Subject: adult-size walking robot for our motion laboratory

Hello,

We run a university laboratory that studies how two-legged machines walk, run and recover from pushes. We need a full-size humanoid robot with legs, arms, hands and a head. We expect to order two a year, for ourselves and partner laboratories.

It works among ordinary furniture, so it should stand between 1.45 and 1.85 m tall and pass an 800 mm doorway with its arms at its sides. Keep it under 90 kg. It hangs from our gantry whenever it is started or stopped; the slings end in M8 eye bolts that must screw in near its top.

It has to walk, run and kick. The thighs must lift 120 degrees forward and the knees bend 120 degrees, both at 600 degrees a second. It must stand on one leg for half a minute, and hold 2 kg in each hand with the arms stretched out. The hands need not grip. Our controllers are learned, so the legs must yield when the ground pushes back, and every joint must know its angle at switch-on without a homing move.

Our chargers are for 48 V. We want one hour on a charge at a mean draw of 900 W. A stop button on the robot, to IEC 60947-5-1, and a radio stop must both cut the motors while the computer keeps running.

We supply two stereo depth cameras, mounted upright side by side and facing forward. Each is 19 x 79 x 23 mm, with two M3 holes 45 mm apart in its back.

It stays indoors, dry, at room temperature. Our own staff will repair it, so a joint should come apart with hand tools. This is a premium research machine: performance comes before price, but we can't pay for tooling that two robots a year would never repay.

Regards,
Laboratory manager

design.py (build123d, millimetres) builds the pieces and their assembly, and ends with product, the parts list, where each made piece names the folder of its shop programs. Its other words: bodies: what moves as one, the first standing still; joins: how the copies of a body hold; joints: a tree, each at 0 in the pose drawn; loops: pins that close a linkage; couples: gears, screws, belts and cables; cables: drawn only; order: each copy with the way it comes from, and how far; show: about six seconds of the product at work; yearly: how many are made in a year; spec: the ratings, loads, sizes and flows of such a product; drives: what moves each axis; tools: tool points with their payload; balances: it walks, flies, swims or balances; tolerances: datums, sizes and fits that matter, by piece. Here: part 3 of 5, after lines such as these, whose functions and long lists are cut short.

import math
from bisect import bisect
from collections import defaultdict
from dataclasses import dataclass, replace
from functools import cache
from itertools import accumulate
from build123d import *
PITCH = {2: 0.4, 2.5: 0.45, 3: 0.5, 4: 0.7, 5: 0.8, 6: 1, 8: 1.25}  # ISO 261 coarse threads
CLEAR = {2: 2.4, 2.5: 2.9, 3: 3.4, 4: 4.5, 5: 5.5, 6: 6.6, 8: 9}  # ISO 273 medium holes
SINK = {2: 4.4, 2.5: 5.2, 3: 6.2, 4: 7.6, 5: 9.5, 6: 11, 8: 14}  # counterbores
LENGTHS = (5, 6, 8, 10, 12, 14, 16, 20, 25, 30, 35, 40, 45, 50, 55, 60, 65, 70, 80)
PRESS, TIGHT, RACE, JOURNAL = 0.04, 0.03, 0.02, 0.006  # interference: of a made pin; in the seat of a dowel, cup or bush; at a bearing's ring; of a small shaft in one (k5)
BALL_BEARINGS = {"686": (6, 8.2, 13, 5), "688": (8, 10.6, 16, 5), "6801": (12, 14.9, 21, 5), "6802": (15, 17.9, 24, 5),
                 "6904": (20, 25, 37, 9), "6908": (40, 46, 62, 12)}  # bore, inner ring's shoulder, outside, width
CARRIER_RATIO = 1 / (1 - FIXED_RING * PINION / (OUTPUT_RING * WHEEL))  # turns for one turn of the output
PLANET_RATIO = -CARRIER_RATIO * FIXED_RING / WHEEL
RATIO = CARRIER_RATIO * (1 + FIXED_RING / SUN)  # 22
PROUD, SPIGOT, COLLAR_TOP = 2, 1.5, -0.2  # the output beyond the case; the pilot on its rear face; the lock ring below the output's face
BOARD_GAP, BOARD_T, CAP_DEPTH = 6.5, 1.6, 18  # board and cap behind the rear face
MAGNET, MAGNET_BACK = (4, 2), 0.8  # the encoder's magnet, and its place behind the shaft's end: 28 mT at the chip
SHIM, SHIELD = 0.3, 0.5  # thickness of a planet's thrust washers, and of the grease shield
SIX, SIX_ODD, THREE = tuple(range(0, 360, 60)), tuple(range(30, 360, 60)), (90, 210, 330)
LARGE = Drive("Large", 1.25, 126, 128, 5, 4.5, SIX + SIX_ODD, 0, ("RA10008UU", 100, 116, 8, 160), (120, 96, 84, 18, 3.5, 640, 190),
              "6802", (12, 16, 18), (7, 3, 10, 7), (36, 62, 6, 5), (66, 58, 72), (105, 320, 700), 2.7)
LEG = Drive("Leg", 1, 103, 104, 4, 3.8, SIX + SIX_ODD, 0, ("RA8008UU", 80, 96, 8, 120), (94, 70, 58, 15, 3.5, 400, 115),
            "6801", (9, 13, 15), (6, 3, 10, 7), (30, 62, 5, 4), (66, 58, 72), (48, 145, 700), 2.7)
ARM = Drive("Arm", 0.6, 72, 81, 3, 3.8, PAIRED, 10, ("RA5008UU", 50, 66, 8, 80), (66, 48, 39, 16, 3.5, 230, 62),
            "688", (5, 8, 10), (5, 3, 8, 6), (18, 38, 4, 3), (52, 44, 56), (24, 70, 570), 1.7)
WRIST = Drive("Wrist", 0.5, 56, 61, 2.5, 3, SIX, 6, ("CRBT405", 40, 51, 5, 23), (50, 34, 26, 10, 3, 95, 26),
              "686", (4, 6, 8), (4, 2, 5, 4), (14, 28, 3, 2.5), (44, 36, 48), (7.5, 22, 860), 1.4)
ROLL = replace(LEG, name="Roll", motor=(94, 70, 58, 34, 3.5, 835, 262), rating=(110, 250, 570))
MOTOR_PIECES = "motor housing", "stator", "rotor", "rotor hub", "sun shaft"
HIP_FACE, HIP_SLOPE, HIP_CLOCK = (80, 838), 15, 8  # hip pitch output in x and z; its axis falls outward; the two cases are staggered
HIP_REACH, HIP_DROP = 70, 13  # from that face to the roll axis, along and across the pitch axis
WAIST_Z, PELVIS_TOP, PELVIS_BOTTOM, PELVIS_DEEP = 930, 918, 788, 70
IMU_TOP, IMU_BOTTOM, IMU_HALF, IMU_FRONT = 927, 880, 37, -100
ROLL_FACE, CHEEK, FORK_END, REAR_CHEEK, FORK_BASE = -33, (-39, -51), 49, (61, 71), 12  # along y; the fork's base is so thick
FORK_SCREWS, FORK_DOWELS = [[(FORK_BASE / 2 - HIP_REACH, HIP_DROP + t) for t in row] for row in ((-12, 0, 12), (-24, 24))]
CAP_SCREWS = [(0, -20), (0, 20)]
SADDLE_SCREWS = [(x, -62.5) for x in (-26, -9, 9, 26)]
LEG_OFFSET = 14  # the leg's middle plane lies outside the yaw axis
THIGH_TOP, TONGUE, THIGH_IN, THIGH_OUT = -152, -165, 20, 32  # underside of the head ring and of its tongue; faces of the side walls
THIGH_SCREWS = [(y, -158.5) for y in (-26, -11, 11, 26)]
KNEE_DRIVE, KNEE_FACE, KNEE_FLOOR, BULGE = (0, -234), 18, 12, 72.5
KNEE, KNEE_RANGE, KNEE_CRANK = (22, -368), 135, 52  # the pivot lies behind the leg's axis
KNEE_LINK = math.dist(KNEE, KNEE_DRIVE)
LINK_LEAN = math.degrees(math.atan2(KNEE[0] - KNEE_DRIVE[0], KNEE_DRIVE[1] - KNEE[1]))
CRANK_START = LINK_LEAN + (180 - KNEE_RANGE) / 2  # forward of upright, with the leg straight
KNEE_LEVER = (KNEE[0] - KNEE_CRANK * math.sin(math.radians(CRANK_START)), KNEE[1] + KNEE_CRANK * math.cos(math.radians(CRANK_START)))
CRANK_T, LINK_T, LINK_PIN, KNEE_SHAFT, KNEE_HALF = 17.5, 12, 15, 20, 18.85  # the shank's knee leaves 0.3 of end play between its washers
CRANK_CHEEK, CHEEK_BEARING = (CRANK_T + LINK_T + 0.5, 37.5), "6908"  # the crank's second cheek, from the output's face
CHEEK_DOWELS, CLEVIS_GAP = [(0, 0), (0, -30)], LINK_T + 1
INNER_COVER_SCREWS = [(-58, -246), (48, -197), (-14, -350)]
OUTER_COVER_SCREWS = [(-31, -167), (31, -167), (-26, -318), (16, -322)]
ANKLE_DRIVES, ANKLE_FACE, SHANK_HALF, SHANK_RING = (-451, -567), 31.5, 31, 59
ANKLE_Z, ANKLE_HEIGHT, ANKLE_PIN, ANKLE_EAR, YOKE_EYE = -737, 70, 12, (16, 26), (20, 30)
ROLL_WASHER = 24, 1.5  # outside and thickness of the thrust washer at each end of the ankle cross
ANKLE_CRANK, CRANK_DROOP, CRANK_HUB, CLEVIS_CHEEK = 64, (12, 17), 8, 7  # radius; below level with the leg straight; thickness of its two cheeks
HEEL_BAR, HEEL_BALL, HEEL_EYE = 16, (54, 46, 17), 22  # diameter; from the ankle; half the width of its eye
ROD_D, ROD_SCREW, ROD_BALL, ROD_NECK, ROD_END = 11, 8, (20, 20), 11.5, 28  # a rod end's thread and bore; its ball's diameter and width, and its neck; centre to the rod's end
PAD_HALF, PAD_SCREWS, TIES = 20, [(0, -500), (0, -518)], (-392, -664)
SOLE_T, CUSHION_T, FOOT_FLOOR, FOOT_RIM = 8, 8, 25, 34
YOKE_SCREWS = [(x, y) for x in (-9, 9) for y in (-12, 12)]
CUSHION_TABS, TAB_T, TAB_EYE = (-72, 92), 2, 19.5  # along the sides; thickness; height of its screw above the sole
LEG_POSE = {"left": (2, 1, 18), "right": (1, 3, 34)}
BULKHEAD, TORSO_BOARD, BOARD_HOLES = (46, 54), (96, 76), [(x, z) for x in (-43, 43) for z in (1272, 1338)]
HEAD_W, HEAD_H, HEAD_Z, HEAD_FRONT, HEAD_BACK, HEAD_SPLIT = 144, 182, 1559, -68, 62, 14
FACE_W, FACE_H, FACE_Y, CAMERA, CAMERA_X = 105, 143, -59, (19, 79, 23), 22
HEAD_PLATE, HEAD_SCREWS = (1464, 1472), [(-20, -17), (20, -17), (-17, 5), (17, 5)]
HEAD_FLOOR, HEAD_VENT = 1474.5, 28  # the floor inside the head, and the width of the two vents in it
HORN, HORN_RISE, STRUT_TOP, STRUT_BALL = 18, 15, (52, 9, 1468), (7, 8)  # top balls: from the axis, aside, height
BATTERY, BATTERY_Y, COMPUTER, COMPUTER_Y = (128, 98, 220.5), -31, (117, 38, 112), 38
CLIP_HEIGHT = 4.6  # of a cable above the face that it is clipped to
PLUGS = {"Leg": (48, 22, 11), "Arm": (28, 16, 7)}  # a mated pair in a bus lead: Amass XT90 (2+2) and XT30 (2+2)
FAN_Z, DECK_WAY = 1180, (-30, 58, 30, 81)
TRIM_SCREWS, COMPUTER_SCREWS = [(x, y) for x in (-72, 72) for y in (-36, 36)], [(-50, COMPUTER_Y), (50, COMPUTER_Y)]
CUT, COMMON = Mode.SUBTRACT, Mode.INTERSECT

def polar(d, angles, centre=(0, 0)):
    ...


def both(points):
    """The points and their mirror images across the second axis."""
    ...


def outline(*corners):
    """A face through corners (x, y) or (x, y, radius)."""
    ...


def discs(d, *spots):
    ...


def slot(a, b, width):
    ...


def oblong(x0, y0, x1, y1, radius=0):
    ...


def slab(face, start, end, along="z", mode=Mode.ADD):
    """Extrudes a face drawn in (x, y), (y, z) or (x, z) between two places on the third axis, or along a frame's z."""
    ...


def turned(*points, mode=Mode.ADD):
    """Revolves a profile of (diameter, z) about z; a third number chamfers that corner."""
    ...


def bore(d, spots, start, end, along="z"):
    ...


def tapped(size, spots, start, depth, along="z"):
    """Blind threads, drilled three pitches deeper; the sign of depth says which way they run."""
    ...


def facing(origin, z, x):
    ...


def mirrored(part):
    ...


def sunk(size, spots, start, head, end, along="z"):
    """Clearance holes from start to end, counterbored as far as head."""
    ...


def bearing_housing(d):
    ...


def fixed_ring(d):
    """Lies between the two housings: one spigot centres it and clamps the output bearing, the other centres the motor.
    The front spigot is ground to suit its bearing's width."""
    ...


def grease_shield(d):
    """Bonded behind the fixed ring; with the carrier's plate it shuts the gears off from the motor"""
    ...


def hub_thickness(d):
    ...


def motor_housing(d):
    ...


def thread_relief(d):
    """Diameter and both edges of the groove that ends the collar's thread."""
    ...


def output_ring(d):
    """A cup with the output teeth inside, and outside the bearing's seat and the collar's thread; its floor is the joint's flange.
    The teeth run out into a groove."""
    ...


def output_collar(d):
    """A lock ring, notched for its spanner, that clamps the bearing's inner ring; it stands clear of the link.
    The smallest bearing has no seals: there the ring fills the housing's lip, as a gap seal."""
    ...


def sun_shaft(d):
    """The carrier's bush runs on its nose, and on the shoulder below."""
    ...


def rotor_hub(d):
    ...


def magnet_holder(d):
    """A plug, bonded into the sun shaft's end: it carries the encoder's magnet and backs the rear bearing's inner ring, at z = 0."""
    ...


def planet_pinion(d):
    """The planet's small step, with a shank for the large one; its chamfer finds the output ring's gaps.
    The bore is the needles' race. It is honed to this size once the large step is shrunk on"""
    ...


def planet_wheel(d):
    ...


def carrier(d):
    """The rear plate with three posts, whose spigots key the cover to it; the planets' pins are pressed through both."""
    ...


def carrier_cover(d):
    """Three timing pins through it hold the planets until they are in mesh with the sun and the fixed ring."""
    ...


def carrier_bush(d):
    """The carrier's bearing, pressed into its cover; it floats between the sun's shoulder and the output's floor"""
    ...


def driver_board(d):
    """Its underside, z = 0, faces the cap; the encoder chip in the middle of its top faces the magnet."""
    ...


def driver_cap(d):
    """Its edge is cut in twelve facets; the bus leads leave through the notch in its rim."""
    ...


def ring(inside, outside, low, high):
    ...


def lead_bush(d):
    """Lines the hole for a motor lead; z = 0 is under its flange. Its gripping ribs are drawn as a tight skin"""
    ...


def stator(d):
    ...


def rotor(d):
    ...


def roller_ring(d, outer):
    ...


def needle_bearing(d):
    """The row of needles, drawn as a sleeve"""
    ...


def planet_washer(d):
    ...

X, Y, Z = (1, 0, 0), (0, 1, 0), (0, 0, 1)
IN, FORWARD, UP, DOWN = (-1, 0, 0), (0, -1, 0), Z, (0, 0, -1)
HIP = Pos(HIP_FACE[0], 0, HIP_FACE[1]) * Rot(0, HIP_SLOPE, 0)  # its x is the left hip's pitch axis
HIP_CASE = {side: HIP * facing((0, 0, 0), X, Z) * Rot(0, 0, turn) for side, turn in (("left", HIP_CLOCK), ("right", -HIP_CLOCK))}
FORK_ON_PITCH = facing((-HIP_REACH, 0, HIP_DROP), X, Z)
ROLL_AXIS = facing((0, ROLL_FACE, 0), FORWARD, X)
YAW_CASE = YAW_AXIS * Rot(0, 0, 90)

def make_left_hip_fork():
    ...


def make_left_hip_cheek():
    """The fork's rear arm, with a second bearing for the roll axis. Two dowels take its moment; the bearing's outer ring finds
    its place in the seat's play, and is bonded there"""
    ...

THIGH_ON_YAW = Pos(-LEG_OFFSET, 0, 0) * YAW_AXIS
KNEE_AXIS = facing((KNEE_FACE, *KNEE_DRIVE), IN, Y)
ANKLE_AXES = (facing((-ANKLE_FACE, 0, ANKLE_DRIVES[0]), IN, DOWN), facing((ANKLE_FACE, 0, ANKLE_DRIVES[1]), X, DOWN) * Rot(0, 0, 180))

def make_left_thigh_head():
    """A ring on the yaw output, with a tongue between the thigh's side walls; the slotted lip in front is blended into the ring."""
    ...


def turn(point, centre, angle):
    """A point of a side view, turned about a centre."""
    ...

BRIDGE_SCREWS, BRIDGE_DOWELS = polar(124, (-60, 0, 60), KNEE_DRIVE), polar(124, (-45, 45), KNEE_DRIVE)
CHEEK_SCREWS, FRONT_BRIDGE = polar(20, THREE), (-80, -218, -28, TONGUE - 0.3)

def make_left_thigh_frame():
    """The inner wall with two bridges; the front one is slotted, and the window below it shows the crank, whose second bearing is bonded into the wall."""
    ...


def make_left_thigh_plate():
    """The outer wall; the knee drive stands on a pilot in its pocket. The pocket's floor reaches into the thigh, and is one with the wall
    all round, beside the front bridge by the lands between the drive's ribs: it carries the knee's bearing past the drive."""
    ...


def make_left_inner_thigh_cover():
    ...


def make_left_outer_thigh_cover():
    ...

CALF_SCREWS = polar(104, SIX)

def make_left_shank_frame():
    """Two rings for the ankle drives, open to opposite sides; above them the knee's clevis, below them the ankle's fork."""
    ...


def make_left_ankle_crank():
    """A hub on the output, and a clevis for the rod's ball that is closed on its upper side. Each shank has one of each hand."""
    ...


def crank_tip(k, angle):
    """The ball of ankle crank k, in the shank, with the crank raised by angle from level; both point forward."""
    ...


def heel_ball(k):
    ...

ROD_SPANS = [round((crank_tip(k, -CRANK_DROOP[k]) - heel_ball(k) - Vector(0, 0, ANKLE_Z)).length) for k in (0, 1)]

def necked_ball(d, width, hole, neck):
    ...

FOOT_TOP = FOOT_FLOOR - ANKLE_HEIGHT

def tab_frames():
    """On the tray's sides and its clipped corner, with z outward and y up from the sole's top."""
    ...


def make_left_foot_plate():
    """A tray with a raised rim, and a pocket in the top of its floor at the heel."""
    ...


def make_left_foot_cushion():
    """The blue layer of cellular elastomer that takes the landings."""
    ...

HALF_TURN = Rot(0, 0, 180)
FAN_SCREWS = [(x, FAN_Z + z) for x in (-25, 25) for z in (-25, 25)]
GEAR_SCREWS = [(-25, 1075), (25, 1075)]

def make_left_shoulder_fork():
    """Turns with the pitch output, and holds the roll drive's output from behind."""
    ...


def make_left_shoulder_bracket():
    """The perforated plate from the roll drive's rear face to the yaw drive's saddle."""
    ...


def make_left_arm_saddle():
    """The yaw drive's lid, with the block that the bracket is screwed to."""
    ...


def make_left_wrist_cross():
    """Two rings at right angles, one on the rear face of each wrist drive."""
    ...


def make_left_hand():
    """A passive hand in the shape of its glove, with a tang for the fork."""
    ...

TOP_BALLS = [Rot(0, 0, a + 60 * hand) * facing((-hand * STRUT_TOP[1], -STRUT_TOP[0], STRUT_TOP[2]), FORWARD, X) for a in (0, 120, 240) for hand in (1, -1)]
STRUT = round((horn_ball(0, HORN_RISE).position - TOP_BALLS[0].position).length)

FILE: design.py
def neck_strut(hand):
    """From the lower ball along z; the lower eye's axis is x, and the upper one is turned toward its own ball."""
    with BuildPart() as p:
        turned((0, 4), (2.4, 4), (2.4, 7), (4.4, 9), (4.4, 16), (3.4, 16), (3.4, STRUT - 16), (4.4, STRUT - 16), (4.4, STRUT - 9), (2.4, STRUT - 7), (2.4, STRUT - 4), (0, STRUT - 4))
        for at in (Pos(), Pos(0, 0, STRUT) * Rot(0, 0, 55 * hand)):
            slab(discs(10), -1.25, 1.25, at * facing((0, 0, 0), X, Y))
            with Locations(at):
                Sphere(STRUT_BALL[0] / 2 + 0.03, mode=CUT)
    return p.part


def make_left_neck_strut():
    return neck_strut(1)


def make_right_neck_strut():
    return neck_strut(-1)


def make_neck_strut_ball():
    return necked_ball(*STRUT_BALL, 3.05, 4.1)


def make_head_plate():
    """Three arms for the struts' upper balls, and a boss round the cable way."""
    reach, wide = STRUT_TOP[0] - STRUT_BALL[1] / 2, STRUT_TOP[1] + 4
    corners = [c for a in (60, 180, 300) for c in (turn((-wide, -reach), (0, 0), a), turn((wide, -reach), (0, 0), a), (*turn((0, -27), (0, 0), a + 60), 30))]
    with BuildPart() as p:
        slab(outline(*corners), *HEAD_PLATE)
        slab(discs(32, (0, -9)), HEAD_PLATE[0] - 10, HEAD_PLATE[0])
        bore(14, [(0, -9)], HEAD_PLATE[0] - 10, HEAD_PLATE[1])
        bore(CLEAR[3], HEAD_SCREWS, *HEAD_PLATE)
        for at in TOP_BALLS:
            tapped(3, [(0, 0)], -STRUT_BALL[1] / 2, -7, at)
    return p.part


def make_chin_dome():
    """The black dome under the head plate's boss; the cameras' cables leave through it."""
    with BuildPart() as p:
        with BuildSketch(Plane.XZ):
            Circle(15)
            Circle(12.5, mode=CUT)
            add(oblong(7, -16, 16, 0), mode=COMMON)
        revolve(axis=Axis.Z)
    return p.part


def stadium(w, h, inset=0):
    return slot((0, HEAD_Z - (h - w) / 2), (0, HEAD_Z + (h - w) / 2), w - 2 * inset)


def head_body(wall):
    with BuildPart(mode=Mode.PRIVATE) as p:
        slab(stadium(HEAD_W, HEAD_H, wall), FACE_Y if wall else HEAD_FRONT, HEAD_BACK - wall, "y")
        fillet(p.edges().group_by(Axis.Y)[-1], 44 - wall)
        fillet(p.edges().group_by(Axis.Y)[0], 3 if wall else 8.5)
    return p.part


def head_room():
    """The hollow; it ends on a flat floor where the head's underside is cut away for the plate."""
    with BuildPart(mode=Mode.PRIVATE) as p:
        add(head_body(2.5))
        slab(oblong(-60, -47, 60, 80), 1440, HEAD_FLOOR, mode=CUT)
    return p.part


CAMERA_BACK = FACE_Y + CAMERA[2] - 1
CAMERA_POSTS = both([(62, HEAD_Z - 18), (62, HEAD_Z + 18)])
CAMERA_SCREWS = both([(CAMERA_X, HEAD_Z - 22.5), (CAMERA_X, HEAD_Z + 22.5)])
HEAD_POSTS = both([(55, HEAD_Z - 54), (55, HEAD_Z + 54)])


def make_head_shell():
    """The pale rim and the front half of the head; it stands on a pad on the head plate."""
    with BuildPart() as p:
        add(head_body(0))
        slab(stadium(FACE_W, FACE_H), HEAD_FRONT, FACE_Y + 1, "y", CUT)
        fillet(min(p.faces().group_by(Axis.Y)[0], key=lambda f: f.area).inner_wires()[0].edges(), 8)
        slab(oblong(-90, 1400, 90, 1700), HEAD_SPLIT, 80, "y", CUT)
        add(head_room(), mode=CUT)
        slab(oblong(-24, -36, 24, HEAD_SPLIT - 1, 4), HEAD_PLATE[1] - 1, HEAD_PLATE[1] + 9)
        slab(oblong(-60, -44, 60, 80), 1440, HEAD_PLATE[1], mode=CUT)
        slab(oblong(-HEAD_VENT / 2, -44, HEAD_VENT / 2, -37, 2), HEAD_PLATE[1], HEAD_FLOOR, mode=CUT)
        bore(14, [(0, -9)], 1460, 1490)
        bore(4, HEAD_SCREWS, HEAD_PLATE[1], HEAD_PLATE[1] + 9)
        slab(discs(10, *CAMERA_POSTS), FACE_Y, CAMERA_BACK, "y")
        bore(4, CAMERA_POSTS, CAMERA_BACK, CAMERA_BACK - 7, "y")
        slab(discs(10, *HEAD_POSTS), HEAD_SPLIT - 14, HEAD_SPLIT, "y")
        bore(4, HEAD_POSTS, HEAD_SPLIT, HEAD_SPLIT - 7, "y")
        for hand in (1, -1):
            slab(discs(32, (-6, HEAD_Z + 3)), *sorted((hand * (HEAD_W / 2 - 1), hand * (HEAD_W / 2 + 3))), "x")
    return p.part


def make_head_cover():
    """The back of the head"""
    with BuildPart() as p:
        add(head_body(0))
        add(head_room(), mode=CUT)
        with BuildPart(mode=Mode.PRIVATE) as wells:
            slab(discs(10, *HEAD_POSTS), HEAD_SPLIT, HEAD_BACK, "y")
            add(head_body(1), mode=COMMON)
        add(wells.part)
        slab(oblong(-90, 1400, 90, 1700), -80, HEAD_SPLIT, "y", CUT)
        slab(oblong(-60, 0, 60, 80), 1440, HEAD_PLATE[1] + 0.5, mode=CUT)
        slab(oblong(-HEAD_VENT / 2, 0, HEAD_VENT / 2, 28, 6), HEAD_PLATE[1], HEAD_FLOOR, mode=CUT)
        sunk(3, HEAD_POSTS, HEAD_BACK, HEAD_SPLIT + 4, HEAD_SPLIT, "y")
        for x, z in HEAD_POSTS:  # each well opens sideways where its outer wall would run out
            slab(slot((x, z), (x + math.copysign(11, x), z + math.copysign(7, z - HEAD_Z)), SINK[3]), HEAD_SPLIT + 16, HEAD_BACK, "y", CUT)
    return p.part


def camera_face(x, grow=0):
    return slot((x, HEAD_Z - (CAMERA[1] - CAMERA[0]) / 2), (x, HEAD_Z + (CAMERA[1] - CAMERA[0]) / 2), CAMERA[0] + 2 * grow)


def make_face_panel():
    with BuildPart() as p:
        slab(stadium(FACE_W, FACE_H, -3), 0, 3)
        slab(camera_face(-CAMERA_X, 0.4) + camera_face(CAMERA_X, 0.4), 0, 3, mode=CUT)
    return p.part


def make_camera_bezel():
    """The raised rim round a camera."""
    with BuildPart() as p:
        slab(camera_face(0, 9) - camera_face(0, 4.5), 0, 2)
    return p.part


def make_camera_plate():
    with BuildPart() as p:
        slab(outline(*both([(46, HEAD_Z - 29, 5), (66, HEAD_Z - 22, 4), (66, HEAD_Z + 22, 4), (46, HEAD_Z + 29, 5)])), 0, 2)
        bore(CLEAR[3], CAMERA_POSTS + CAMERA_SCREWS, 0, 2)
        slab(oblong(-36, HEAD_Z - 13, 36, HEAD_Z + 13, 5), 0, 2, mode=CUT)
    return p.part


def make_depth_camera():
    with BuildPart() as p:
        slab(camera_face(0), FACE_Y - 1, CAMERA_BACK, "y")
        slab(camera_face(0, -1.6), FACE_Y - 1, FACE_Y + 1, "y", CUT)
        bore(3, [(0, z) for _, z in CAMERA_SCREWS[:2]], CAMERA_BACK, CAMERA_BACK - 5, "y")
    return p.part


def make_camera_window():
    with BuildPart() as p:
        slab(camera_face(0, -1.6), FACE_Y - 0.8, FACE_Y + 1, "y")
        for d, z in ((7, 30), (10, 11), (7, -16), (6, -30)):
            bore(d, [(0, HEAD_Z + z)], FACE_Y - 1, FACE_Y + 0.2, "y")
    return p.part


# ---------------------------------------------------------------- bought units, by their outsides
def unit(face, low, high, holes=(), size=4, depth=8):
    """A case with tapped holes in its underside."""
    with BuildPart() as p:
        slab(face, low, high)
        if holes:
            bore(size, holes, low, low + depth)
    return p.part


def make_battery():
    return unit(oblong(-BATTERY[0] / 2, -BATTERY[1] / 2, BATTERY[0] / 2, BATTERY[1] / 2, 8), 0, BATTERY[2])


def make_battery_pad():
    """On the battery's top, squeezed by a quarter under the middle deck."""
    with BuildPart() as p:
        slab(oblong(-62, -47, 62, 47, 8) - oblong(-48, -5, 48, 37, 8), 0, 2)
    return p.part


def make_battery_buffer():
    """Inside the chest plate, squeezed by a third: it keeps the battery at the back of its slideway."""
    with BuildPart() as p:
        slab(oblong(-35, -70, 35, 70, 8), 0, 20)
    return p.part


def make_computer():
    return unit(oblong(-COMPUTER[0] / 2, -COMPUTER[1] / 2, COMPUTER[0] / 2, COMPUTER[1] / 2, 5), 0, COMPUTER[2], [(x, 0) for x, _ in COMPUTER_SCREWS])


def make_fan():
    with BuildPart() as p:
        slab(oblong(-30, FAN_Z - 30, 30, FAN_Z + 30, 4) - discs(56, (0, FAN_Z)), 0, 15)
        slab(discs(24, (0, FAN_Z)) + [slot((0, FAN_Z), tip, 3) for tip in polar(57, range(0, 360, 72), (0, FAN_Z))], 4, 15)
        bore(4, FAN_SCREWS, 0, 15)
    return p.part


def make_contactor():
    with BuildPart() as p:
        slab(slot(*GEAR_SCREWS, 14), 0, 8)
        slab(discs(40, (0, GEAR_SCREWS[0][1])), 0, 40)
        bore(4, GEAR_SCREWS, 0, 8)
    return p.part


def make_converter():
    return unit(oblong(-36, 1040, 36, 1110, 3), 0, 26, GEAR_SCREWS)


def make_stop_button():
    """Mushroom head above the deck; its contacts lie inside the threaded barrel."""
    with BuildPart() as p:
        turned((0, 26), (22, 26), (30, 22), (30, 17), (20, 15), (20, 8), (28, 8), (28, 0), (22, 0), (22, -25), (0, -25))
    return p.part


def make_power_button():
    with BuildPart() as p:
        turned((0, 1.2), (18, 1.2), (18, 2), (25, 2, 1), (25, 0), (22, 0), (22, -28), (0, -28))
    return p.part


def make_stop_button_nut():
    return ring(22, 29, -6, 0)


def make_inertial_sensor():
    return unit(oblong(-19, IMU_BOTTOM + 20, 19, IMU_TOP - 5, 2), 0, 11)


def make_stop_receiver():
    return unit(oblong(-26, IMU_FRONT, 26, -PELVIS_DEEP - 7, 2), IMU_BOTTOM - 19, IMU_BOTTOM - 8)


def make_heat_set_insert():
    return ring(3, 4, -4, 0)


def make_link_bush():
    """As it is in an H7 eye; its outside is drawn as sold."""
    return ring(LINK_PIN + 0.02, LINK_PIN + 2 + PRESS, 0, LINK_T)


def make_knee_needle_bearing():
    return ring(KNEE_SHAFT + 0.03, 26, 0, 12)


def make_knee_thrust_washer():
    return ring(KNEE_SHAFT + 0.1, 35, 0, 1)


def make_ankle_needle_bearing():
    return ring(ANKLE_PIN + 0.03, 16, 0, 10)


def make_ankle_thrust_washer():
    return ring(ANKLE_PIN + 0.1, ROLL_WASHER[0], 0, ROLL_WASHER[1])


def make_cable_clip():
    """The cable runs along x."""
    with BuildPart() as p:
        slab(oblong(-6, -6, 6, 6, 1.5), 0, 1.2)
        slab(discs(8.4, (0, CLIP_HEIGHT)) - discs(6.2, (0, CLIP_HEIGHT)), -2.5, 2.5, "x")
    return p.part


def bus_plug(long, wide, thick):
    """Plug and socket, mated; the leads run along x. Two bevelled edges key them."""
    with BuildPart() as p:
        slab(outline((-wide / 2, 0), (wide / 2, 0), (wide / 2, 0.7 * thick), (wide / 2 - 0.3 * thick, thick), (0.3 * thick - wide / 2, thick), (-wide / 2, 0.7 * thick)), -long / 2, long / 2, "x")
    return p.part


def make_leg_plug():
    return bus_plug(*PLUGS["Leg"])


def make_arm_plug():
    return bus_plug(*PLUGS["Arm"])

def make_armpit_plug():
    return unit(oblong(-8, -4.2, 8, 4.2, 1.5), 0, 16)


def torso_board():
    """Its middle is the origin."""
    with BuildPart() as p:
        slab(oblong(*[hand * size / 2 for hand in (-1, 1) for size in TORSO_BOARD]), 0, BOARD_T)
        bore(3.2, [(x, z - BOARD_Z) for x, z in BOARD_HOLES], 0, BOARD_T)
    return p.part


BOARD_Z = sum(z for _, z in BOARD_HOLES) / 4


def make_power_board():
    return torso_board()


def make_bridge_board():
    return torso_board()


# ---------------------------------------------------------------- each size of a drive's pieces, and the right-hand pieces
def make_large_motor_housing():
    return motor_housing(LARGE)


def make_large_bearing_housing():
    return bearing_housing(LARGE)


def make_large_stator():
    return stator(LARGE)


def make_large_rotor():
    return rotor(LARGE)


def make_large_rotor_hub():
    return rotor_hub(LARGE)


def make_large_sun_shaft():
    return sun_shaft(LARGE)


def make_large_lead_bush():
    return lead_bush(LARGE)


def make_large_magnet_holder():
    return magnet_holder(LARGE)


def make_large_fixed_ring():
    return fixed_ring(LARGE)


def make_large_output_ring():
    return output_ring(LARGE)


def make_large_output_bearing_outer_ring():
    return roller_ring(LARGE, True)


def make_large_output_bearing_inner_ring():
    return roller_ring(LARGE, False)


def make_large_output_collar():
    return output_collar(LARGE)


def make_large_carrier():
    return carrier(LARGE)


def make_large_carrier_cover():
    return carrier_cover(LARGE)


def make_driver_and_encoder_board_66():
    return driver_board(LEG)


def make_large_planet_pinion():
    return planet_pinion(LARGE)


def make_large_planet_wheel():
    return planet_wheel(LARGE)


def make_large_needle_bearing():
    return needle_bearing(LARGE)


def make_large_planet_washer():
    return planet_washer(LARGE)


def make_large_carrier_bush():
    return carrier_bush(LARGE)


def make_large_grease_shield():
    return grease_shield(LARGE)


def make_roll_motor_housing():
    return motor_housing(ROLL)


def make_leg_bearing_housing():
    return bearing_housing(LEG)


def make_roll_stator():
    return stator(ROLL)


def make_roll_rotor():
    return rotor(ROLL)


def make_roll_rotor_hub():
    return rotor_hub(ROLL)


def make_roll_sun_shaft():
    return sun_shaft(ROLL)


def make_leg_lead_bush():
    return lead_bush(LEG)


def make_leg_magnet_holder():
    return magnet_holder(LEG)


def make_leg_fixed_ring():
    return fixed_ring(LEG)


def make_leg_output_ring():
    return output_ring(LEG)


def make_leg_output_bearing_outer_ring():
    return roller_ring(LEG, True)


def make_leg_output_bearing_inner_ring():
    return roller_ring(LEG, False)


def make_leg_output_collar():
    return output_collar(LEG)


def make_leg_carrier():
    return carrier(LEG)


def make_leg_carrier_cover():
    return carrier_cover(LEG)


def make_leg_planet_pinion():
    return planet_pinion(LEG)


def make_leg_planet_wheel():
    return planet_wheel(LEG)


def make_leg_needle_bearing():
    return needle_bearing(LEG)


def make_leg_planet_washer():
    return planet_washer(LEG)


def make_leg_carrier_bush():
    return carrier_bush(LEG)


def make_leg_grease_shield():
    return grease_shield(LEG)


def make_leg_motor_housing():
    return motor_housing(LEG)


def make_leg_stator():
    return stator(LEG)


def make_leg_rotor():
    return rotor(LEG)


def make_leg_rotor_hub():
    return rotor_hub(LEG)


def make_leg_sun_shaft():
    return sun_shaft(LEG)


def make_arm_motor_housing():
    return motor_housing(ARM)


def make_arm_bearing_housing():
    return bearing_housing(ARM)


def make_arm_stator():
    return stator(ARM)


def make_arm_rotor():
    return rotor(ARM)


def make_arm_rotor_hub():
    return rotor_hub(ARM)


def make_arm_sun_shaft():
    return sun_shaft(ARM)


def make_arm_lead_bush():
    return lead_bush(ARM)


def make_arm_magnet_holder():
    return magnet_holder(ARM)


def make_arm_fixed_ring():
    return fixed_ring(ARM)


def make_arm_output_ring():
    return output_ring(ARM)


def make_arm_output_bearing_outer_ring():
    return roller_ring(ARM, True)


def make_arm_output_bearing_inner_ring():
    return roller_ring(ARM, False)


def make_arm_output_collar():
    return output_collar(ARM)


def make_arm_carrier():
    return carrier(ARM)


def make_arm_carrier_cover():
    return carrier_cover(ARM)


def make_driver_and_encoder_board_52():
    return driver_board(ARM)


def make_arm_planet_pinion():
    return planet_pinion(ARM)


def make_arm_planet_wheel():
    return planet_wheel(ARM)


def make_arm_needle_bearing():
    return needle_bearing(ARM)


def make_arm_planet_washer():
    return planet_washer(ARM)


def make_arm_carrier_bush():
    return carrier_bush(ARM)


def make_arm_grease_shield():
    return grease_shield(ARM)


def make_arm_driver_cap():
    return driver_cap(ARM)


def make_wrist_motor_housing():
    return motor_housing(WRIST)


def make_wrist_bearing_housing():
    return bearing_housing(WRIST)


def make_wrist_stator():
    return stator(WRIST)


def make_wrist_rotor():
    return rotor(WRIST)


def make_wrist_rotor_hub():
    return rotor_hub(WRIST)


def make_wrist_sun_shaft():
    return sun_shaft(WRIST)


def make_wrist_lead_bush():
    return lead_bush(WRIST)


def make_wrist_magnet_holder():
    return magnet_holder(WRIST)


def make_wrist_fixed_ring():
    return fixed_ring(WRIST)


def make_wrist_output_ring():
    return output_ring(WRIST)


def make_wrist_output_bearing_outer_ring():
    return roller_ring(WRIST, True)


def make_wrist_output_bearing_inner_ring():
    return roller_ring(WRIST, False)


def make_wrist_output_collar():
    return output_collar(WRIST)


def make_wrist_carrier():
    return carrier(WRIST)


def make_wrist_carrier_cover():
    return carrier_cover(WRIST)


def make_driver_and_encoder_board_44():
    return driver_board(WRIST)


def make_wrist_planet_pinion():
    return planet_pinion(WRIST)


def make_wrist_planet_wheel():
    return planet_wheel(WRIST)


def make_wrist_needle_bearing():
    return needle_bearing(WRIST)


def make_wrist_planet_washer():
    return planet_washer(WRIST)


def make_wrist_carrier_bush():
    return carrier_bush(WRIST)


def make_wrist_grease_shield():
    return grease_shield(WRIST)


def make_wrist_driver_cap():
    return driver_cap(WRIST)


def make_right_hip_fork():
    return mirrored(make_left_hip_fork())


def make_right_hip_cheek():
    return mirrored(make_left_hip_cheek())


def make_right_thigh_head():
    return mirrored(make_left_thigh_head())


def make_right_thigh_plate():
    return mirrored(make_left_thigh_plate())


def make_right_thigh_frame():
    return mirrored(make_left_thigh_frame())


def make_right_shank_frame():
    return mirrored(make_left_shank_frame())


def make_right_foot_plate():
    return mirrored(make_left_foot_plate())


def make_right_foot_cushion():
    return mirrored(make_left_foot_cushion())


def make_right_ankle_crank():
    return mirrored(make_left_ankle_crank())


def make_right_inner_thigh_cover():
    return mirrored(make_left_inner_thigh_cover())


def make_right_outer_thigh_cover():
    return mirrored(make_left_outer_thigh_cover())


def make_right_hand():
    return mirrored(make_left_hand())


def make_right_wrist_cross():
    return mirrored(make_left_wrist_cross())


def make_right_arm_saddle():
    return mirrored(make_left_arm_saddle())


def make_right_shoulder_bracket():
    return mirrored(make_left_shoulder_bracket())


def make_right_shoulder_fork():
    return mirrored(make_left_shoulder_fork())


# ---------------------------------------------------------------- putting it together
places, pieces, bodies = defaultdict(list), {}, defaultdict(list)
joins, joints, couples, loops, drives, cables, tools, spare_plugs, clips = [], [], [], [], [], [], [], [], []
ALLOY, GEAR_STEEL, RING_STEEL, NYLON = "aluminium 7075-T6", "case-hardening steel 16MnCr5", "alloy steel 42CrMo4", "PA12"
FLIP = Rot(0, 180, 0)
ALONG = {"x": facing((0, 0, 0), X, Y), "y": facing((0, 0, 0), FORWARD, X), "z": Pos()}
side = "left"  # limbs are laid out for the left side, and mirrored as they are placed for the right


def made(material=ALLOY, finish="aluminium", **more):
    return {"material": material, "finish": finish, **more}


def bought(what, **more):
    return {"bought": what, **more}


def thread(size, start, end, male=False, pitch=1):
    return {"male": male, "d": size, "pitch": PITCH.get(size, pitch), "from": list(start), "to": list(end)}


BLACK_PRINT, BLACK_ALLOY, PIN_STEEL = made(NYLON, "black plastic"), made(finish="black paint"), made(GEAR_STEEL, "steel")
SHEET, BOARD = made("aluminium 5052-H32"), made("FR4", "green plastic")


def sided(v):
    return [round(-v.X if side == "right" else v.X, 6), round(v.Y, 6), round(v.Z, 6)]


def spot(frame, at=(0, 0, 0)):
    return sided((frame * Pos(at)).position)


def way(frame, direction=UP):
    return sided((frame * Pos(direction)).position - frame.position)


def axis_of(frame, sense=1):
    """Mirrored axes turn the other way, so that both sides count alike."""
    return way(frame, (0, 0, -sense if side == "right" else sense))


def handed(piece):
    return f"{side.title()} {piece}"


def either(frame):
    """For a piece that is alike in front and behind: half a turn makes it its own mirror image."""
    return frame * HALF_TURN if side == "right" else frame


def face_down(frame, thick):
    """For a flat piece: turned over, it is its own mirror image."""
    return frame * Pos(0, 0, thick) * FLIP if side == "right" else frame


def put(piece, frame, body, kind=None):
    """Places one more copy of a piece on a body, and gives its name."""
    kind = kind or made()
    pieces.setdefault(piece, kind if "bought" in kind else {"folder": piece.lower().replace(" ", "_"), **kind})
    places[piece].append(facing(spot(frame), way(frame), way(frame, IN)) if side == "right" else frame)
    bodies[body].append(copy := f"{piece}-{len(places[piece])}")
    return copy


def step(copies, frame, direction=UP, travel=80):
    return {"put": [copies] if isinstance(copies, str) else list(copies), "from": way(frame, direction), "travel": travel}


def group(name, first, *steps):
    """Built aside, on its first piece."""
    return {"group": name, "steps": [{"put": [first]}, *steps]}


def fit(built, frame, direction=UP, travel=80):
    """The steps that build a group aside and then put it in."""
    return built, step("@" + built["group"], frame, direction, travel)


def screws(size, frame, spots, head, face, depth, body, along="z", button=False, travel=0):
    """Screws with their heads at head and their threads in depth of metal beyond face. Gives their step.
    Every thread in metal, the drives' lock rings too, is set with medium thread lock."""
    length = max(n for n in LENGTHS if n <= abs(head - face) + depth + 0.01)
    sign = -1 if along == "y" else 1
    frame, over = frame * ALONG[along], Pos() if sign * head > sign * face else FLIP
    name, (piece, standard) = f"M{size:g}x{length}", ("Button screw", "ISO7380") if button else ("Screw", "ISO4762")
    kind = bought(f"{standard} {name}", finish="blackened steel")
    return step([put(f"{piece} {name}", frame * Pos(x, y, sign * head) * over, body, kind) for x, y in spots], frame * over, UP, travel or length + 2)


def output_screws(d, out, grip, body):
    return screws(d.output[2], out, d.output_spots, grip, 0, d.gear[0] - 0.5, body, travel=130)


def through_screws(d, case, depth, body):
    """From the front, through the ribs of a case into the link behind it."""
    return screws(d.bolt, case, d.mount_spots, d.z_bearing + 0.5, d.z_rear, depth, body)


def rear_screws(d, case, grip, body):
    return screws(d.bolt, case, d.rear_spots, d.z_rear - grip, d.z_rear, 2.4 * d.bolt, body)


def pin(d, length, frame, body, hard=False):
    """Needles run on the hard ones."""
    size = f"{d:g}x{length:g}"
    kind = bought(f"hardened bearing pin {size} h5, 60 HRC", finish="steel", grams=round(0.0062 * d * d * length, 1)) if hard else bought(f"ISO2338 {size}")
    return put(f"Dowel {size}", frame, body, kind)


def ball_bearing(kind, frame, outer_body, inner_body):
    inside, _, outside, width = BALL_BEARINGS[kind]
    grams = {"6904": 37, "6908": 112}.get(kind)
    name = f"deep groove ball bearing {kind}-2RS {inside}x{outside}x{width}"
    what = lambda share: bought(name, finish="steel", grams=round(grams * share)) if grams else bought(f"BEARING {kind}")
    return [put(f"Bearing {kind} {part} ring", frame, body, what(share)) for part, body, share in (("outer", outer_body, 0.7), ("inner", inner_body, 0.3))]


def join(how, *pairs):
    joins.extend([a, b, how] for a, b in pairs)


def hinge(name, on, moves, frame, limits=None, pose=0, sense=1):
    """A hinge about the frame's z times sense; limits are counted from the straight limb, which pose has left."""
    joints.append({"name": name, "type": "hinge", "on": on, "moves": moves, "at": spot(frame), "axis": axis_of(frame, sense)})
    if limits:
        joints[-1]["range"] = [round(v - pose, 2) for v in limits]


def ball_joint(name, on, moves, frame):
    joints.append({"name": name, "type": "ball", "on": on, "moves": moves, "at": spot(frame), "axis": way(frame)})


def solve(error, low, high):
    """Where error is nought between low and high."""
    for _ in range(40):
        middle = (low + high) / 2
        low, high = (middle, high) if error(middle) * error(low) > 0 else (low, middle)
    return middle


def toward(ball, other):
    """A frame at a ball, with z to the other ball and x near the ball's own axis."""
    along, axis = (other.position - ball.position).normalized(), Plane(ball).z_dir
    return facing(ball.position, along, axis - along * axis.dot(along))


def drive(d, name, case, out, on, moves, limits=None, pose=0, sense=1, cap=None, case_on_parent=True, axis=None):
    """Places a drive: case and out are the frames of its housing and its output, axis the joint that it works through a linkage.
    Gives the group that builds it, and its bearing housing."""
    fixed, moving = (on, moves) if case_on_parent else (moves, on)
    hinge(name, on, moves, case, limits, pose, sense)
    sense *= 1 if case_on_parent else -1
    across = Plane(case.inverse() * out).x_dir
    angle = math.degrees(math.atan2(across.Y, across.X))
    rotor_at, carrier_at = case * Rot(0, 0, RATIO * angle), case * Rot(0, 0, CARRIER_RATIO * angle)
    spun, cage = f"{name} rotor", f"{name} carrier"
    gears = LEG if d is ROLL else d
    part = lambda piece, frame, body, kind=None: put(f"{(d if piece in MOTOR_PIECES else gears).name} {piece}", frame, body, kind)
    motor = f"frameless servo motor {d.motor[0]} x {d.motor[3]} 48 V"
    cross = f"crossed roller bearing {d.roller[0]} {d.roller[1]}x{d.roller[2]}x{d.roller[3]}"
    housing, front = part("motor housing", case, fixed), part("bearing housing", case, fixed)
    winding = part("stator", case, fixed, bought(motor, finish="copper", grams=d.motor[5]))
    magnets = part("rotor", rotor_at, spun, bought(motor, finish="steel", grams=d.motor[6]))
    hub, sun = part("rotor hub", rotor_at, spun), part("sun shaft", rotor_at, spun, PIN_STEEL)
    key = pin(*d.hub_pin[:2], rotor_at * Pos(0, d.hub_pin[1] / 2, d.hub_pin[2]) * ALONG["y"], spun)
    bushes = [part("lead bush", case * Pos(*at, d.z_rear - SPIGOT), fixed, bought(f"nylon cable bush for a {d.lead_hole} hole", finish="black plastic", material="PA66", grams=0.1))
              for at in d.lead_spots]
    plug = part("magnet holder", rotor_at * Pos(0, 0, d.z_rear), spun, made("brass C360", "brass"))
    magnet = put("Encoder magnet", rotor_at * Pos(0, 0, d.z_rear - MAGNET_BACK - MAGNET[1]), spun, bought("MAGNET {}x{}".format(*MAGNET)))  # magnetised across its diameter
    near = ball_bearing(d.bearing, case * Pos(0, 0, d.z_stack - hub_thickness(d) - 6), fixed, spun)
    far = ball_bearing(d.bearing, case * Pos(0, 0, d.z_rear), fixed, spun)
    fine = lambda start, end, male: [thread(d.roller[1], (0, 0, start), (0, 0, end), male, d.collar_pitch)]
    ring_gear = part("fixed ring", case, fixed, made(RING_STEEL, "steel"))
    shield = part("grease shield", case * Pos(0, 0, d.z_motor - SHIELD), fixed, made("PET", "white plastic"))
    cup = part("output ring", out, moving, made(RING_STEEL, "steel", threads=fine(0, thread_relief(d)[1], True)))
    rollers = [part(f"output bearing {half} ring", frame, body, bought(cross, finish="steel", grams=d.roller[4] / 2))
               for half, frame, body in (("outer", case, fixed), ("inner", out, moving))]
    collar = part("output collar", out, moving, made(threads=fine(COLLAR_TOP, d.z_bearing, False)))
    clock = pin(d.output[3], 2 * d.output[3] + 2 * (d.output[3] < 4), out * Pos(0, d.output[1] / 2, 1 - d.gear[0]), moving)
    plate, cover = part("carrier", carrier_at, cage), part("carrier cover", carrier_at, cage)
    liner = part("carrier bush", carrier_at, cage, made("phosphor bronze", "phosphor bronze"))
    board = put(f"Driver and encoder board {d.board[0]}", case * Pos(0, 0, d.z_rear - BOARD_GAP - BOARD_T), fixed, BOARD)
    hinge(spun, fixed, spun, case, sense=sense)
    hinge(cage, fixed, cage, case, sense=sense)
    planets, pins, washers, long = [], [], ([], []), 2 * math.ceil((d.z_teeth - d.z_motor) / 2 + d.gear[1])
    (axle, race, washer), (low, high) = d.needle, d.planet
    for k, at in enumerate(carrier_at * Rot(0, 0, a - 90) * Pos(0, d.orbit, 0) for a in THREE):
        body, turned_at = f"{name} planet {k + 1}", at * Rot(0, 0, PLANET_RATIO * angle)
        pinion, wheel = part("planet pinion", turned_at, body, PIN_STEEL), part("planet wheel", turned_at, body, PIN_STEEL)
        needles = part("needle bearing", at * Pos(0, 0, low + 0.1), body, bought(f"full row of needle rollers {(race - axle) / 2:g} dia, for a {axle} pin in a {race} bore",
                                                                              finish="steel", grams=round(0.0048 * (race ** 2 - axle ** 2) * (high - low), 1)))
        for row, z in zip(washers, (low - 0.1 - SHIM, high + 0.1)):
            row.append(part("planet washer", at * Pos(0, 0, z), cage, bought(f"hardened shim washer DIN 988 {axle}x{washer}x{SHIM}", finish="steel", grams=round(0.0018 * (washer ** 2 - axle ** 2), 2))))
        pins.append(pin(axle, long, at * Pos(0, 0, (d.z_motor + d.z_teeth - long) / 2 + 0.1), cage, hard=True))
        planets += fit(group(body, pinion, step(wheel, case, DOWN, 12), step(needles, case, UP, 20)), case)
        join("press", (pinion, wheel), (pins[-1], plate), (pins[-1], cover))  # the wheel is shrunk on
        hinge(body, cage, body, at, sense=sense)
        couples.append({"follows": body, "drive": name, "ratio": PLANET_RATIO, "between": [pinion, cup], "planet": True})
    couples.append({"follows": cage, "drive": name, "ratio": CARRIER_RATIO, "between": [pinion, cup], "planet": True})
    couples.append({"follows": spun, "drive": body, "ratio": RATIO / PLANET_RATIO, "between": [sun, wheel], "planet": True})
    # The motor bearings' outer rings slide into their seats, and are bonded there under a light end load
    join("glue", (winding, housing), (magnets, hub), (magnet, plug), (plug, sun), (near[0], housing), (far[0], housing), (shield, ring_gear))
    join("press", (key, sun), (hub, sun), *[(bush, housing) for bush in bushes], (near[1], sun), (far[1], sun), (liner, cover),
         (rollers[0], front), (rollers[1], cup), (clock, cup))
    drives.append({"joint": name, "by": [winding, magnets], "rated": d.rating[0], "peak": d.rating[1], "speed": d.rating[2], "brake": False, **(axis or {})})
    steps = [step(bushes, case, DOWN), step(winding, case),
             *fit(group(spun, sun, step(key, rotor_at, Y, 30), step(hub, case, DOWN), step(magnets, case), step(near, case, DOWN)), case),
             step(far, case, DOWN), step(plug, case, DOWN), step(magnet, case, DOWN), *fit(group(name + " ring", ring_gear, step(shield, case, DOWN, 10)), case),
             *fit(group(cage, plate, step(pins, case), step(washers[0], case, UP, 30), *planets, step(washers[1], case, UP, 10),
                        *fit(group(cage + " cover", cover, step(liner, case, DOWN, 10)), case)), case),
             *fit(group(name + " output", cup, step(rollers, case), step(collar, case), step(clock, case), step(front, case)), case),
             screws(d.bolt, case, d.case_spots, d.z_motor - d.lug_long if d.lug_long else d.z_rear + d.bolt + 0.5, d.z_ring, 2.2 * d.bolt, fixed),
             step(board, case, DOWN)]
    wire_motor(d, fixed, case)
    head = d.z_rear - BOARD_GAP - BOARD_T
    if cap:
        steps.append(step(put(f"{d.name} {cap} cap", case, fixed, made(NYLON, CAP_COLOURS[cap], folder=f"{d.name.lower()}_driver_cap")), case, DOWN))
        head = d.z_rear - CAP_DEPTH + 6.5
    return group(name + " drive", housing, *steps, screws(2.5, case, d.board_spots, head, d.z_rear - BOARD_GAP, 5, fixed)), front


CAP_COLOURS = {"black": "black plastic", "green": "#12a04a plastic", "violet": "#b69be0 plastic"}


# ---------------------------------------------------------------- a leg
def knee_turn(bend):
    return Pos(0, *KNEE) * Rot(bend, 0, 0) * Pos(0, *KNEE).inverse()


def ankle_rod_set(k, shank, foot):
    """One of the two ankle drives with its crank and rod. Gives the steps before and after the foot goes in."""
    name, outward = f"{side} {('upper', 'lower')[k]} ankle", (2 * k - 1, 0, 0)
    on_shank, on_crank, on_rod, on_foot = f"{side} shank", f"{name} crank", f"{name} rod", f"{side} foot"
    case, heel = shank * ANKLE_AXES[k], foot * facing(heel_ball(k), outward, Y)
    rise = solve(lambda a: ((shank * Pos(crank_tip(k, a))).position - heel.position).length - ROD_SPANS[k], -50, 30)
    out = shank * Pos(ANKLE_AXES[k].position) * Rot(-rise, 0, 0) * facing((0, 0, 0), outward, (DOWN, UP)[k])
    tip = out * Pos(0, ANKLE_CRANK, CRANK_HUB + ROD_BALL[1] / 2)
    pitch, roll = f"{side} ankle pitch", f"{side} ankle roll"
    motor, _ = drive(LEG, on_crank, case, out, on_shank, on_crank, sense=2 * k - 1, axis={"joint": (pitch, roll)[k], "with": (roll, pitch)[k]})
    back = case * Pos(0, 0, -ANKLE_FACE - SHANK_HALF) * FLIP
    before = [*fit(motor, case), through_screws(LEG, case, 7, on_shank),
              step(put("Calf cover", back, on_shank, BLACK_PRINT), back), screws(3, back, CALF_SCREWS, 1.5, 0, 7, on_shank),
              step(put(f"{'Left' if (side == 'left') != k else 'Right'} ankle crank", out, on_crank), out), output_screws(LEG, out, 2.5, on_crank)]
    ends, rod_end = [], "rod end M8 male, high misalignment"
    for ball, other, body in ((tip, heel, on_crank), (heel, tip, on_foot)):
        at = toward(ball, other)
        eye = put("Rod end", at, on_rod, bought(rod_end, finish="steel", grams=24, threads=[thread(ROD_SCREW, (0, 0, 15), (0, 0, ROD_END + 14), True)]))
        inner = put("Rod end ball", ball, body, bought(rod_end, finish="steel", grams=24))
        nut = put("Lock nut", at * Pos(0, 0, ROD_END - 4), on_rod, bought("ISO4035 M8"))
        ends += fit({"group": f"{body} {k} rod end", "steps": [{"put": [eye, inner]}, step(nut, at, UP, 20)]}, at, DOWN, 17)
    down = toward(tip, heel)
    rod = put(f"{('Long', 'Short')[k]} ankle rod", down * Pos(0, 0, ROD_END), on_rod, made(RING_STEEL, "blackened steel"))
    ball_joint(on_rod, on_crank, on_rod, down)
    loops.append({"type": "ball", "between": [on_rod, on_foot], "at": spot(heel), "axis": way(heel)})
    half = ROD_BALL[1] / 2
    return before, [*fit(group(on_rod, rod, *ends), foot, FORWARD, 150), screws(ROD_SCREW, tip, [(0, 0)], half + CLEVIS_CHEEK, -half, CRANK_HUB, on_crank),
                    screws(ROD_SCREW, heel, [(0, 0)], half, -half, 16, on_foot)]


def lower_leg(shank):
    """Shank, ankle and foot; the sole is level. Gives the shank's copy and the steps that build on it."""
    on_shank, on_cross, on_foot = f"{side} shank", f"{side} ankle cross", f"{side} foot"
    up = Plane(shank.inverse()).z_dir
    pitch, roll = math.degrees(math.atan2(-up.Y, up.Z)), math.degrees(math.asin(up.X))
    cross = shank * Pos(0, 0, ANKLE_Z) * Rot(pitch, 0, 0)
    foot = cross * Rot(0, roll, 0)
    hinge(f"{side} ankle pitch", on_shank, on_cross, cross * ALONG["x"], (-45, 50), pitch)
    hinge(f"{side} ankle roll", on_cross, on_foot, cross * ALONG["y"], (-25, 25), -roll)  # with the toes fully down the heel bar leaves less roll
    frame, block, yoke = put(handed("shank frame"), shank, on_shank), put("Ankle cross", cross, on_cross, made(RING_STEEL, "steel")), put("Ankle yoke", foot, on_foot)
    needles = bought("drawn cup needle bearing HK1210 12x16x10", finish="steel", grams=5)
    ears = [cross * facing((0, 0, 0), outward, Y) for outward in (X, IN)]
    in_ears = [put("Ankle needle bearing", at * Pos(0, 0, ANKLE_EAR[0]), on_shank, needles) for at in ears]
    pins = [put("Ankle pin", at, on_cross, PIN_STEEL) for at in ears]
    in_eyes = [put("Ankle needle bearing", foot * ALONG["y"] * Pos(0, 0, z), on_foot, needles) for z in (-YOKE_EYE[1], YOKE_EYE[0])]
    lined = bought("PTFE-lined thrust washer 12x24x1.5", finish="steel", grams=4)
    washers = [put("Ankle thrust washer", foot * ALONG["y"] * over * Pos(0, 0, -YOKE_EYE[0]), on_foot, lined) for over in (Pos(), FLIP)]
    roll_pin = put("Ankle roll pin", cross * ALONG["y"] * Pos(0, 0, -YOKE_EYE[1]), on_cross, bought("hardened bearing pin 12x60 h6 with drawing thread, 60 HRC", finish="steel", grams=50))
    bar = put("Heel bar", foot * Pos(0, *HEEL_BALL[1:]) * ALONG["x"], on_foot, made(RING_STEEL, "steel"))
    plate = put(handed("foot plate"), foot, on_foot, BLACK_ALLOY)
    cushion = put(handed("foot cushion"), foot * Pos(0, 0, SOLE_T - ANKLE_HEIGHT), on_foot, made("foam", "#1f8fe0 foam"))
    tabs = [(put("Cushion tab", foot * at, on_foot, made("rubber NBR", "#1f8fe0 rubber")), foot * at) for at in tab_frames()]
    sole = put("Sole", face_down(foot * Pos(0, 0, -ANKLE_HEIGHT), SOLE_T), on_foot, made("rubber NBR", "black rubber"))
    built = group(on_foot, yoke, *[step(b, foot, FORWARD, 70) for b in in_eyes], step(block, foot, UP, 40), step(washers, foot, UP, 40), step(roll_pin, foot, FORWARD),
                  step(bar, foot, X), step(plate, foot, DOWN), screws(5, foot, YOKE_SCREWS, FOOT_TOP - 4, FOOT_TOP, 10, on_foot), step(cushion, foot, DOWN), step(sole, foot, DOWN),
                  *[move for tab, at in tabs for move in (step(tab, at, UP, 10), screws(2, at, [(0, TAB_EYE)], TAB_T, 0, 4, on_foot))])
    join("press", *[(b, frame) for b in in_ears], *[(b, yoke) for b in in_eyes], *[(p, block) for p in (*pins, roll_pin)], (bar, yoke))
    (upper, upper_rod), (lower, lower_rod) = [ankle_rod_set(k, shank, foot) for k in (0, 1)]
    backing = put(handed("shin backing"), shank, on_shank, made(NYLON, {"left": "#1d7a3c plastic", "right": "#b9a23a plastic"}[side], folder="shin_backing"))
    pads = [put("Shin pad", face_down(shank * ALONG["x"] * Pos(0, 0, x), PAD_HALF), on_shank, made("foam", "#2a2725 foam")) for x in (-PAD_HALF, 0)]
    ties = [put(f"{piece} cable tie", shank * Pos(0, 0, z), on_shank, bought("nylon cable tie 4.6 x 300", finish="white plastic", material="PA66", grams=2))
            for piece, z in zip(("Upper", "Lower"), TIES)]
    join("glue", (cushion, plate), (sole, cushion), *[(tab, cushion) for tab, _ in tabs], *[(p, backing) for p in pads])
    join("tie", *[(t, pads[0]) for t in ties])
    return frame, [*upper, *lower, *[step(b, at, UP, 14) for b, at in zip(in_ears, ears)], *fit(built, shank, DOWN), *[step(p, at, UP, 30) for p, at in zip(pins, ears)],
                   *upper_rod, *lower_rod, step(backing, shank, FORWARD), screws(4, shank, PAD_SCREWS, -SHANK_RING - 1.5, -SHANK_RING, 7, on_shank, "y"),
                   *[step(p, shank, FORWARD) for p in pads], {"put": ties, "in_place": "tied"}]


def thigh_and_knee(thigh, bend):
    """The knee drive works the shank through a parallelogram. Gives the group of all that hangs on the thigh's head."""
    on_thigh, on_crank, on_link, on_shank = (f"{side} {n}" for n in ("thigh", "knee crank", "knee link", "shank"))
    shank, case, inward = thigh * knee_turn(bend), thigh * KNEE_AXIS, facing((0, 0, 0), IN, FORWARD)
    out = thigh * Pos(KNEE_FACE, *KNEE_DRIVE) * Rot(CRANK_START + bend, 0, 0) * inward
    crank_eye = out * Pos(0, KNEE_CRANK, CRANK_T)
    link = crank_eye * Pos(0, 0, 0.25) * Rot(0, 0, CRANK_START + bend - 180 - LINK_LEAN)
    pivot = thigh * Pos(0, *KNEE) * ALONG["x"]
    hinge(f"{side} knee", on_thigh, on_shank, pivot, (0, KNEE_RANGE), bend)
    motor, _ = drive(LARGE, on_crank, case, out, on_thigh, on_crank, sense=-1, axis={"joint": f"{side} knee"})
    hinge(on_link, on_crank, on_link, link)
    loops.append({"between": [on_link, on_shank], "at": spot(link, (0, KNEE_LINK, 0)), "axis": way(link)})
    plate, frame, crank = put(handed("thigh plate"), thigh, on_thigh), put(handed("thigh frame"), thigh, on_thigh), put("Knee crank", out, on_crank)
    needles = [put("Knee needle bearing", pivot * over * Pos(0, 0, THIGH_IN), on_thigh, bought("drawn cup needle bearing HK2012 20x26x12", finish="steel", grams=14)) for over in (Pos(), FLIP)]
    washers = [put("Knee thrust washer", pivot * over * Pos(0, 0, KNEE_HALF), on_shank, bought("thrust washer AS2035 20x35x1", finish="steel", grams=5)) for over in (Pos(), FLIP)]
    bar, shaft = put("Knee link", link, on_link), put("Knee shaft", pivot, on_shank, PIN_STEEL)
    bushes = [put("Link bush", link * Pos(0, y, 0), on_link, bought("PTFE-lined plain bush 15x17x12", finish="brass", grams=4)) for y in (0, KNEE_LINK)]
    lever_pin = put("Lever pin", shank * Pos(0, *KNEE_LEVER) * ALONG["x"], on_shank, PIN_STEEL)
    crank_pin = put("Crank pin", crank_eye, on_crank, PIN_STEEL)
    cheek, second = put("Crank cheek", out, on_crank), ball_bearing(CHEEK_BEARING, out * Pos(0, 0, CRANK_CHEEK[1] + 0.5), on_thigh, on_crank)
    keys = [pin(6, 20, out * Pos(*at, CRANK_T - 10), on_crank) for at in CHEEK_DOWELS]
    locators = [pin(6, 16, thigh * Pos(THIGH_IN - 16.2, *at) * ALONG["x"], on_thigh) for at in BRIDGE_DOWELS]
    shank_frame, steps = lower_leg(shank)
    join("glue", (second[0], frame))
    join("press", (needles[0], plate), (needles[1], frame), *[(b, bar) for b in bushes], (lever_pin, shank_frame), (shaft, shank_frame), (crank_pin, crank),
         (second[1], cheek), *[(key, crank) for key in keys], *[(locator, plate) for locator in locators])
    below = group(on_shank, shank_frame, *fit(group(on_link, bar, step(bushes, link, UP, 16)), shank, UP), step(lever_pin, shank, X), step(shaft, shank, X),
                  step(washers[0], shank, X), step(washers[1], shank, IN), *steps)
    return group(on_thigh, plate, step(needles[0], thigh, IN), step(locators, thigh, IN), *fit(motor, thigh, X), screws(5, case, LARGE.mount_spots, LARGE.z_rear, -PROUD, 8, on_thigh),
                 *fit(group(on_crank, crank, step([crank_pin, *keys], out)), out), output_screws(LARGE, out, 9.5, on_crank), *fit(below, thigh, IN),
                 *fit(group(on_crank + " cheek", cheek, step(second, out)), out), screws(6, out, CHEEK_SCREWS, CRANK_CHEEK[0] + 4, CRANK_T, 14, on_crank),
                 *fit(group(on_thigh + " frame", frame, step(needles[1], thigh, X)), thigh, IN), screws(5, thigh, BRIDGE_SCREWS, KNEE_FLOOR - 38, KNEE_FLOOR, 8, on_thigh, "x"))

def leg():
    """Gives the steps that build a leg on the pelvis."""
    pitch, roll, yaw = LEG_POSE[side]
    on_fork, on_hip, on_thigh = (f"{side} {n}" for n in ("hip fork", "hip", "thigh"))
    fork = HIP * Rot(-pitch, 0, 0) * Pos(HIP_REACH, 0, -HIP_DROP)
    hip = fork * Rot(0, -HIP_SLOPE - roll, 0)
    thigh = hip * Rot(0, 0, yaw) * Pos(LEG_OFFSET, 0, 0)
    bend = solve(lambda a: (thigh * knee_turn(a) * Pos(0, 0, ANKLE_Z)).position.Z - ANKLE_HEIGHT, 0, 5)
    case, out = HIP_CASE[side], fork * FORK_ON_PITCH
    motor, front = drive(LARGE, f"{side} hip pitch", case, out, "pelvis", on_fork, (-30, 145), pitch, -1)
    guard, yoke = put("Hip guard", case, "pelvis", BLACK_PRINT), put(handed("hip fork"), fork, on_fork)
    join("glue", (guard, front))
    steps = [*fit(motor, case), through_screws(LARGE, case, 12, "pelvis"), step(guard, case), step(yoke, out), output_screws(LARGE, out, 5.5, on_fork)]

    case, out, yaw_case, yaw_out = hip * ROLL_AXIS, fork * ROLL_AXIS, hip * YAW_CASE, thigh * THIGH_ON_YAW
    motor, _ = drive(ROLL, f"{side} hip roll", case, out, on_fork, on_hip, (-20, 45), roll, case_on_parent=False)
    yaw_motor, _ = drive(LEG, f"{side} hip yaw", yaw_case, yaw_out, on_hip, on_thigh, (-45, 45), yaw, -1)
    cover, cheek = put("Hip roll cover", case, on_hip), put(handed("hip cheek"), fork, on_fork)
    bearing = ball_bearing("6904", fork * Pos(0, REAR_CHEEK[0] + BALL_BEARINGS["6904"][3], 0) * ALONG["y"], on_fork, on_hip)
    locators = [pin(6, 20, fork * Pos(x, FORK_END + 10, z) * ALONG["y"], on_fork) for x, z in FORK_DOWELS]
    join("glue", (bearing[0], cheek))
    join("press", (bearing[1], cover), *[(locator, yoke) for locator in locators])
    built = group(on_hip, put("Hip saddle", hip, on_hip), *fit(yaw_motor, yaw_case), through_screws(LEG, yaw_case, 11, on_hip),
                  step(put(handed("thigh head"), thigh, on_thigh), yaw_out), output_screws(LEG, yaw_out, 8.5, on_thigh),
                  step(cover, case, DOWN), screws(5, case, SADDLE_SCREWS, ROLL.z_rear - 8, ROLL.z_rear, 9, on_hip), *fit(motor, case),
                  step(put("Hip roll ring", case, on_hip), case), screws(5, case, SADDLE_SCREWS, 5, -PROUD, 9, on_hip, button=True),
                  screws(4, case, ROLL.mount_spots, 0, ROLL.z_rear, 7.5, on_hip))
    cap = fork * Pos(0, CHEEK[1], 0) * ALONG["y"]
    steps += [built, {"put": ["@" + on_hip], "path": [way(fork, (0, 5, 0)), way(fork, (160, 0, 0))]}, output_screws(LEG, out, 10.5, on_fork),
              step(put("Hip cap", cap, on_fork, BLACK_PRINT), cap), screws(2.5, cap, CAP_SCREWS, 2, 0, 4.5, on_fork), step(locators, fork, Y),
              step(bearing, fork, Y), step(cheek, fork, Y), screws(5, fork, FORK_SCREWS, REAR_CHEEK[1] - 7, FORK_END, 11, on_fork, "y"),
              *fit(thigh_and_knee(thigh, bend), thigh, DOWN, 30)]
    for hand, piece, spots in ((-1, "inner", INNER_COVER_SCREWS), (1, "outer", OUTER_COVER_SCREWS)):
        steps += [screws(5, thigh, THIGH_SCREWS, hand * (THIGH_IN + 6.5), hand * THIGH_IN, 8, on_thigh, "x"),
                  step(put(handed(f"{piece} thigh cover"), thigh, on_thigh, BLACK_PRINT), thigh, (hand, 0, 0), 60),
                  screws(3, thigh, spots, hand * (THIGH_OUT + 3), hand * THIGH_OUT, 5.5, on_thigh, "x")]
    wire_leg(fork, hip, thigh, thigh * knee_turn(bend))
    return steps
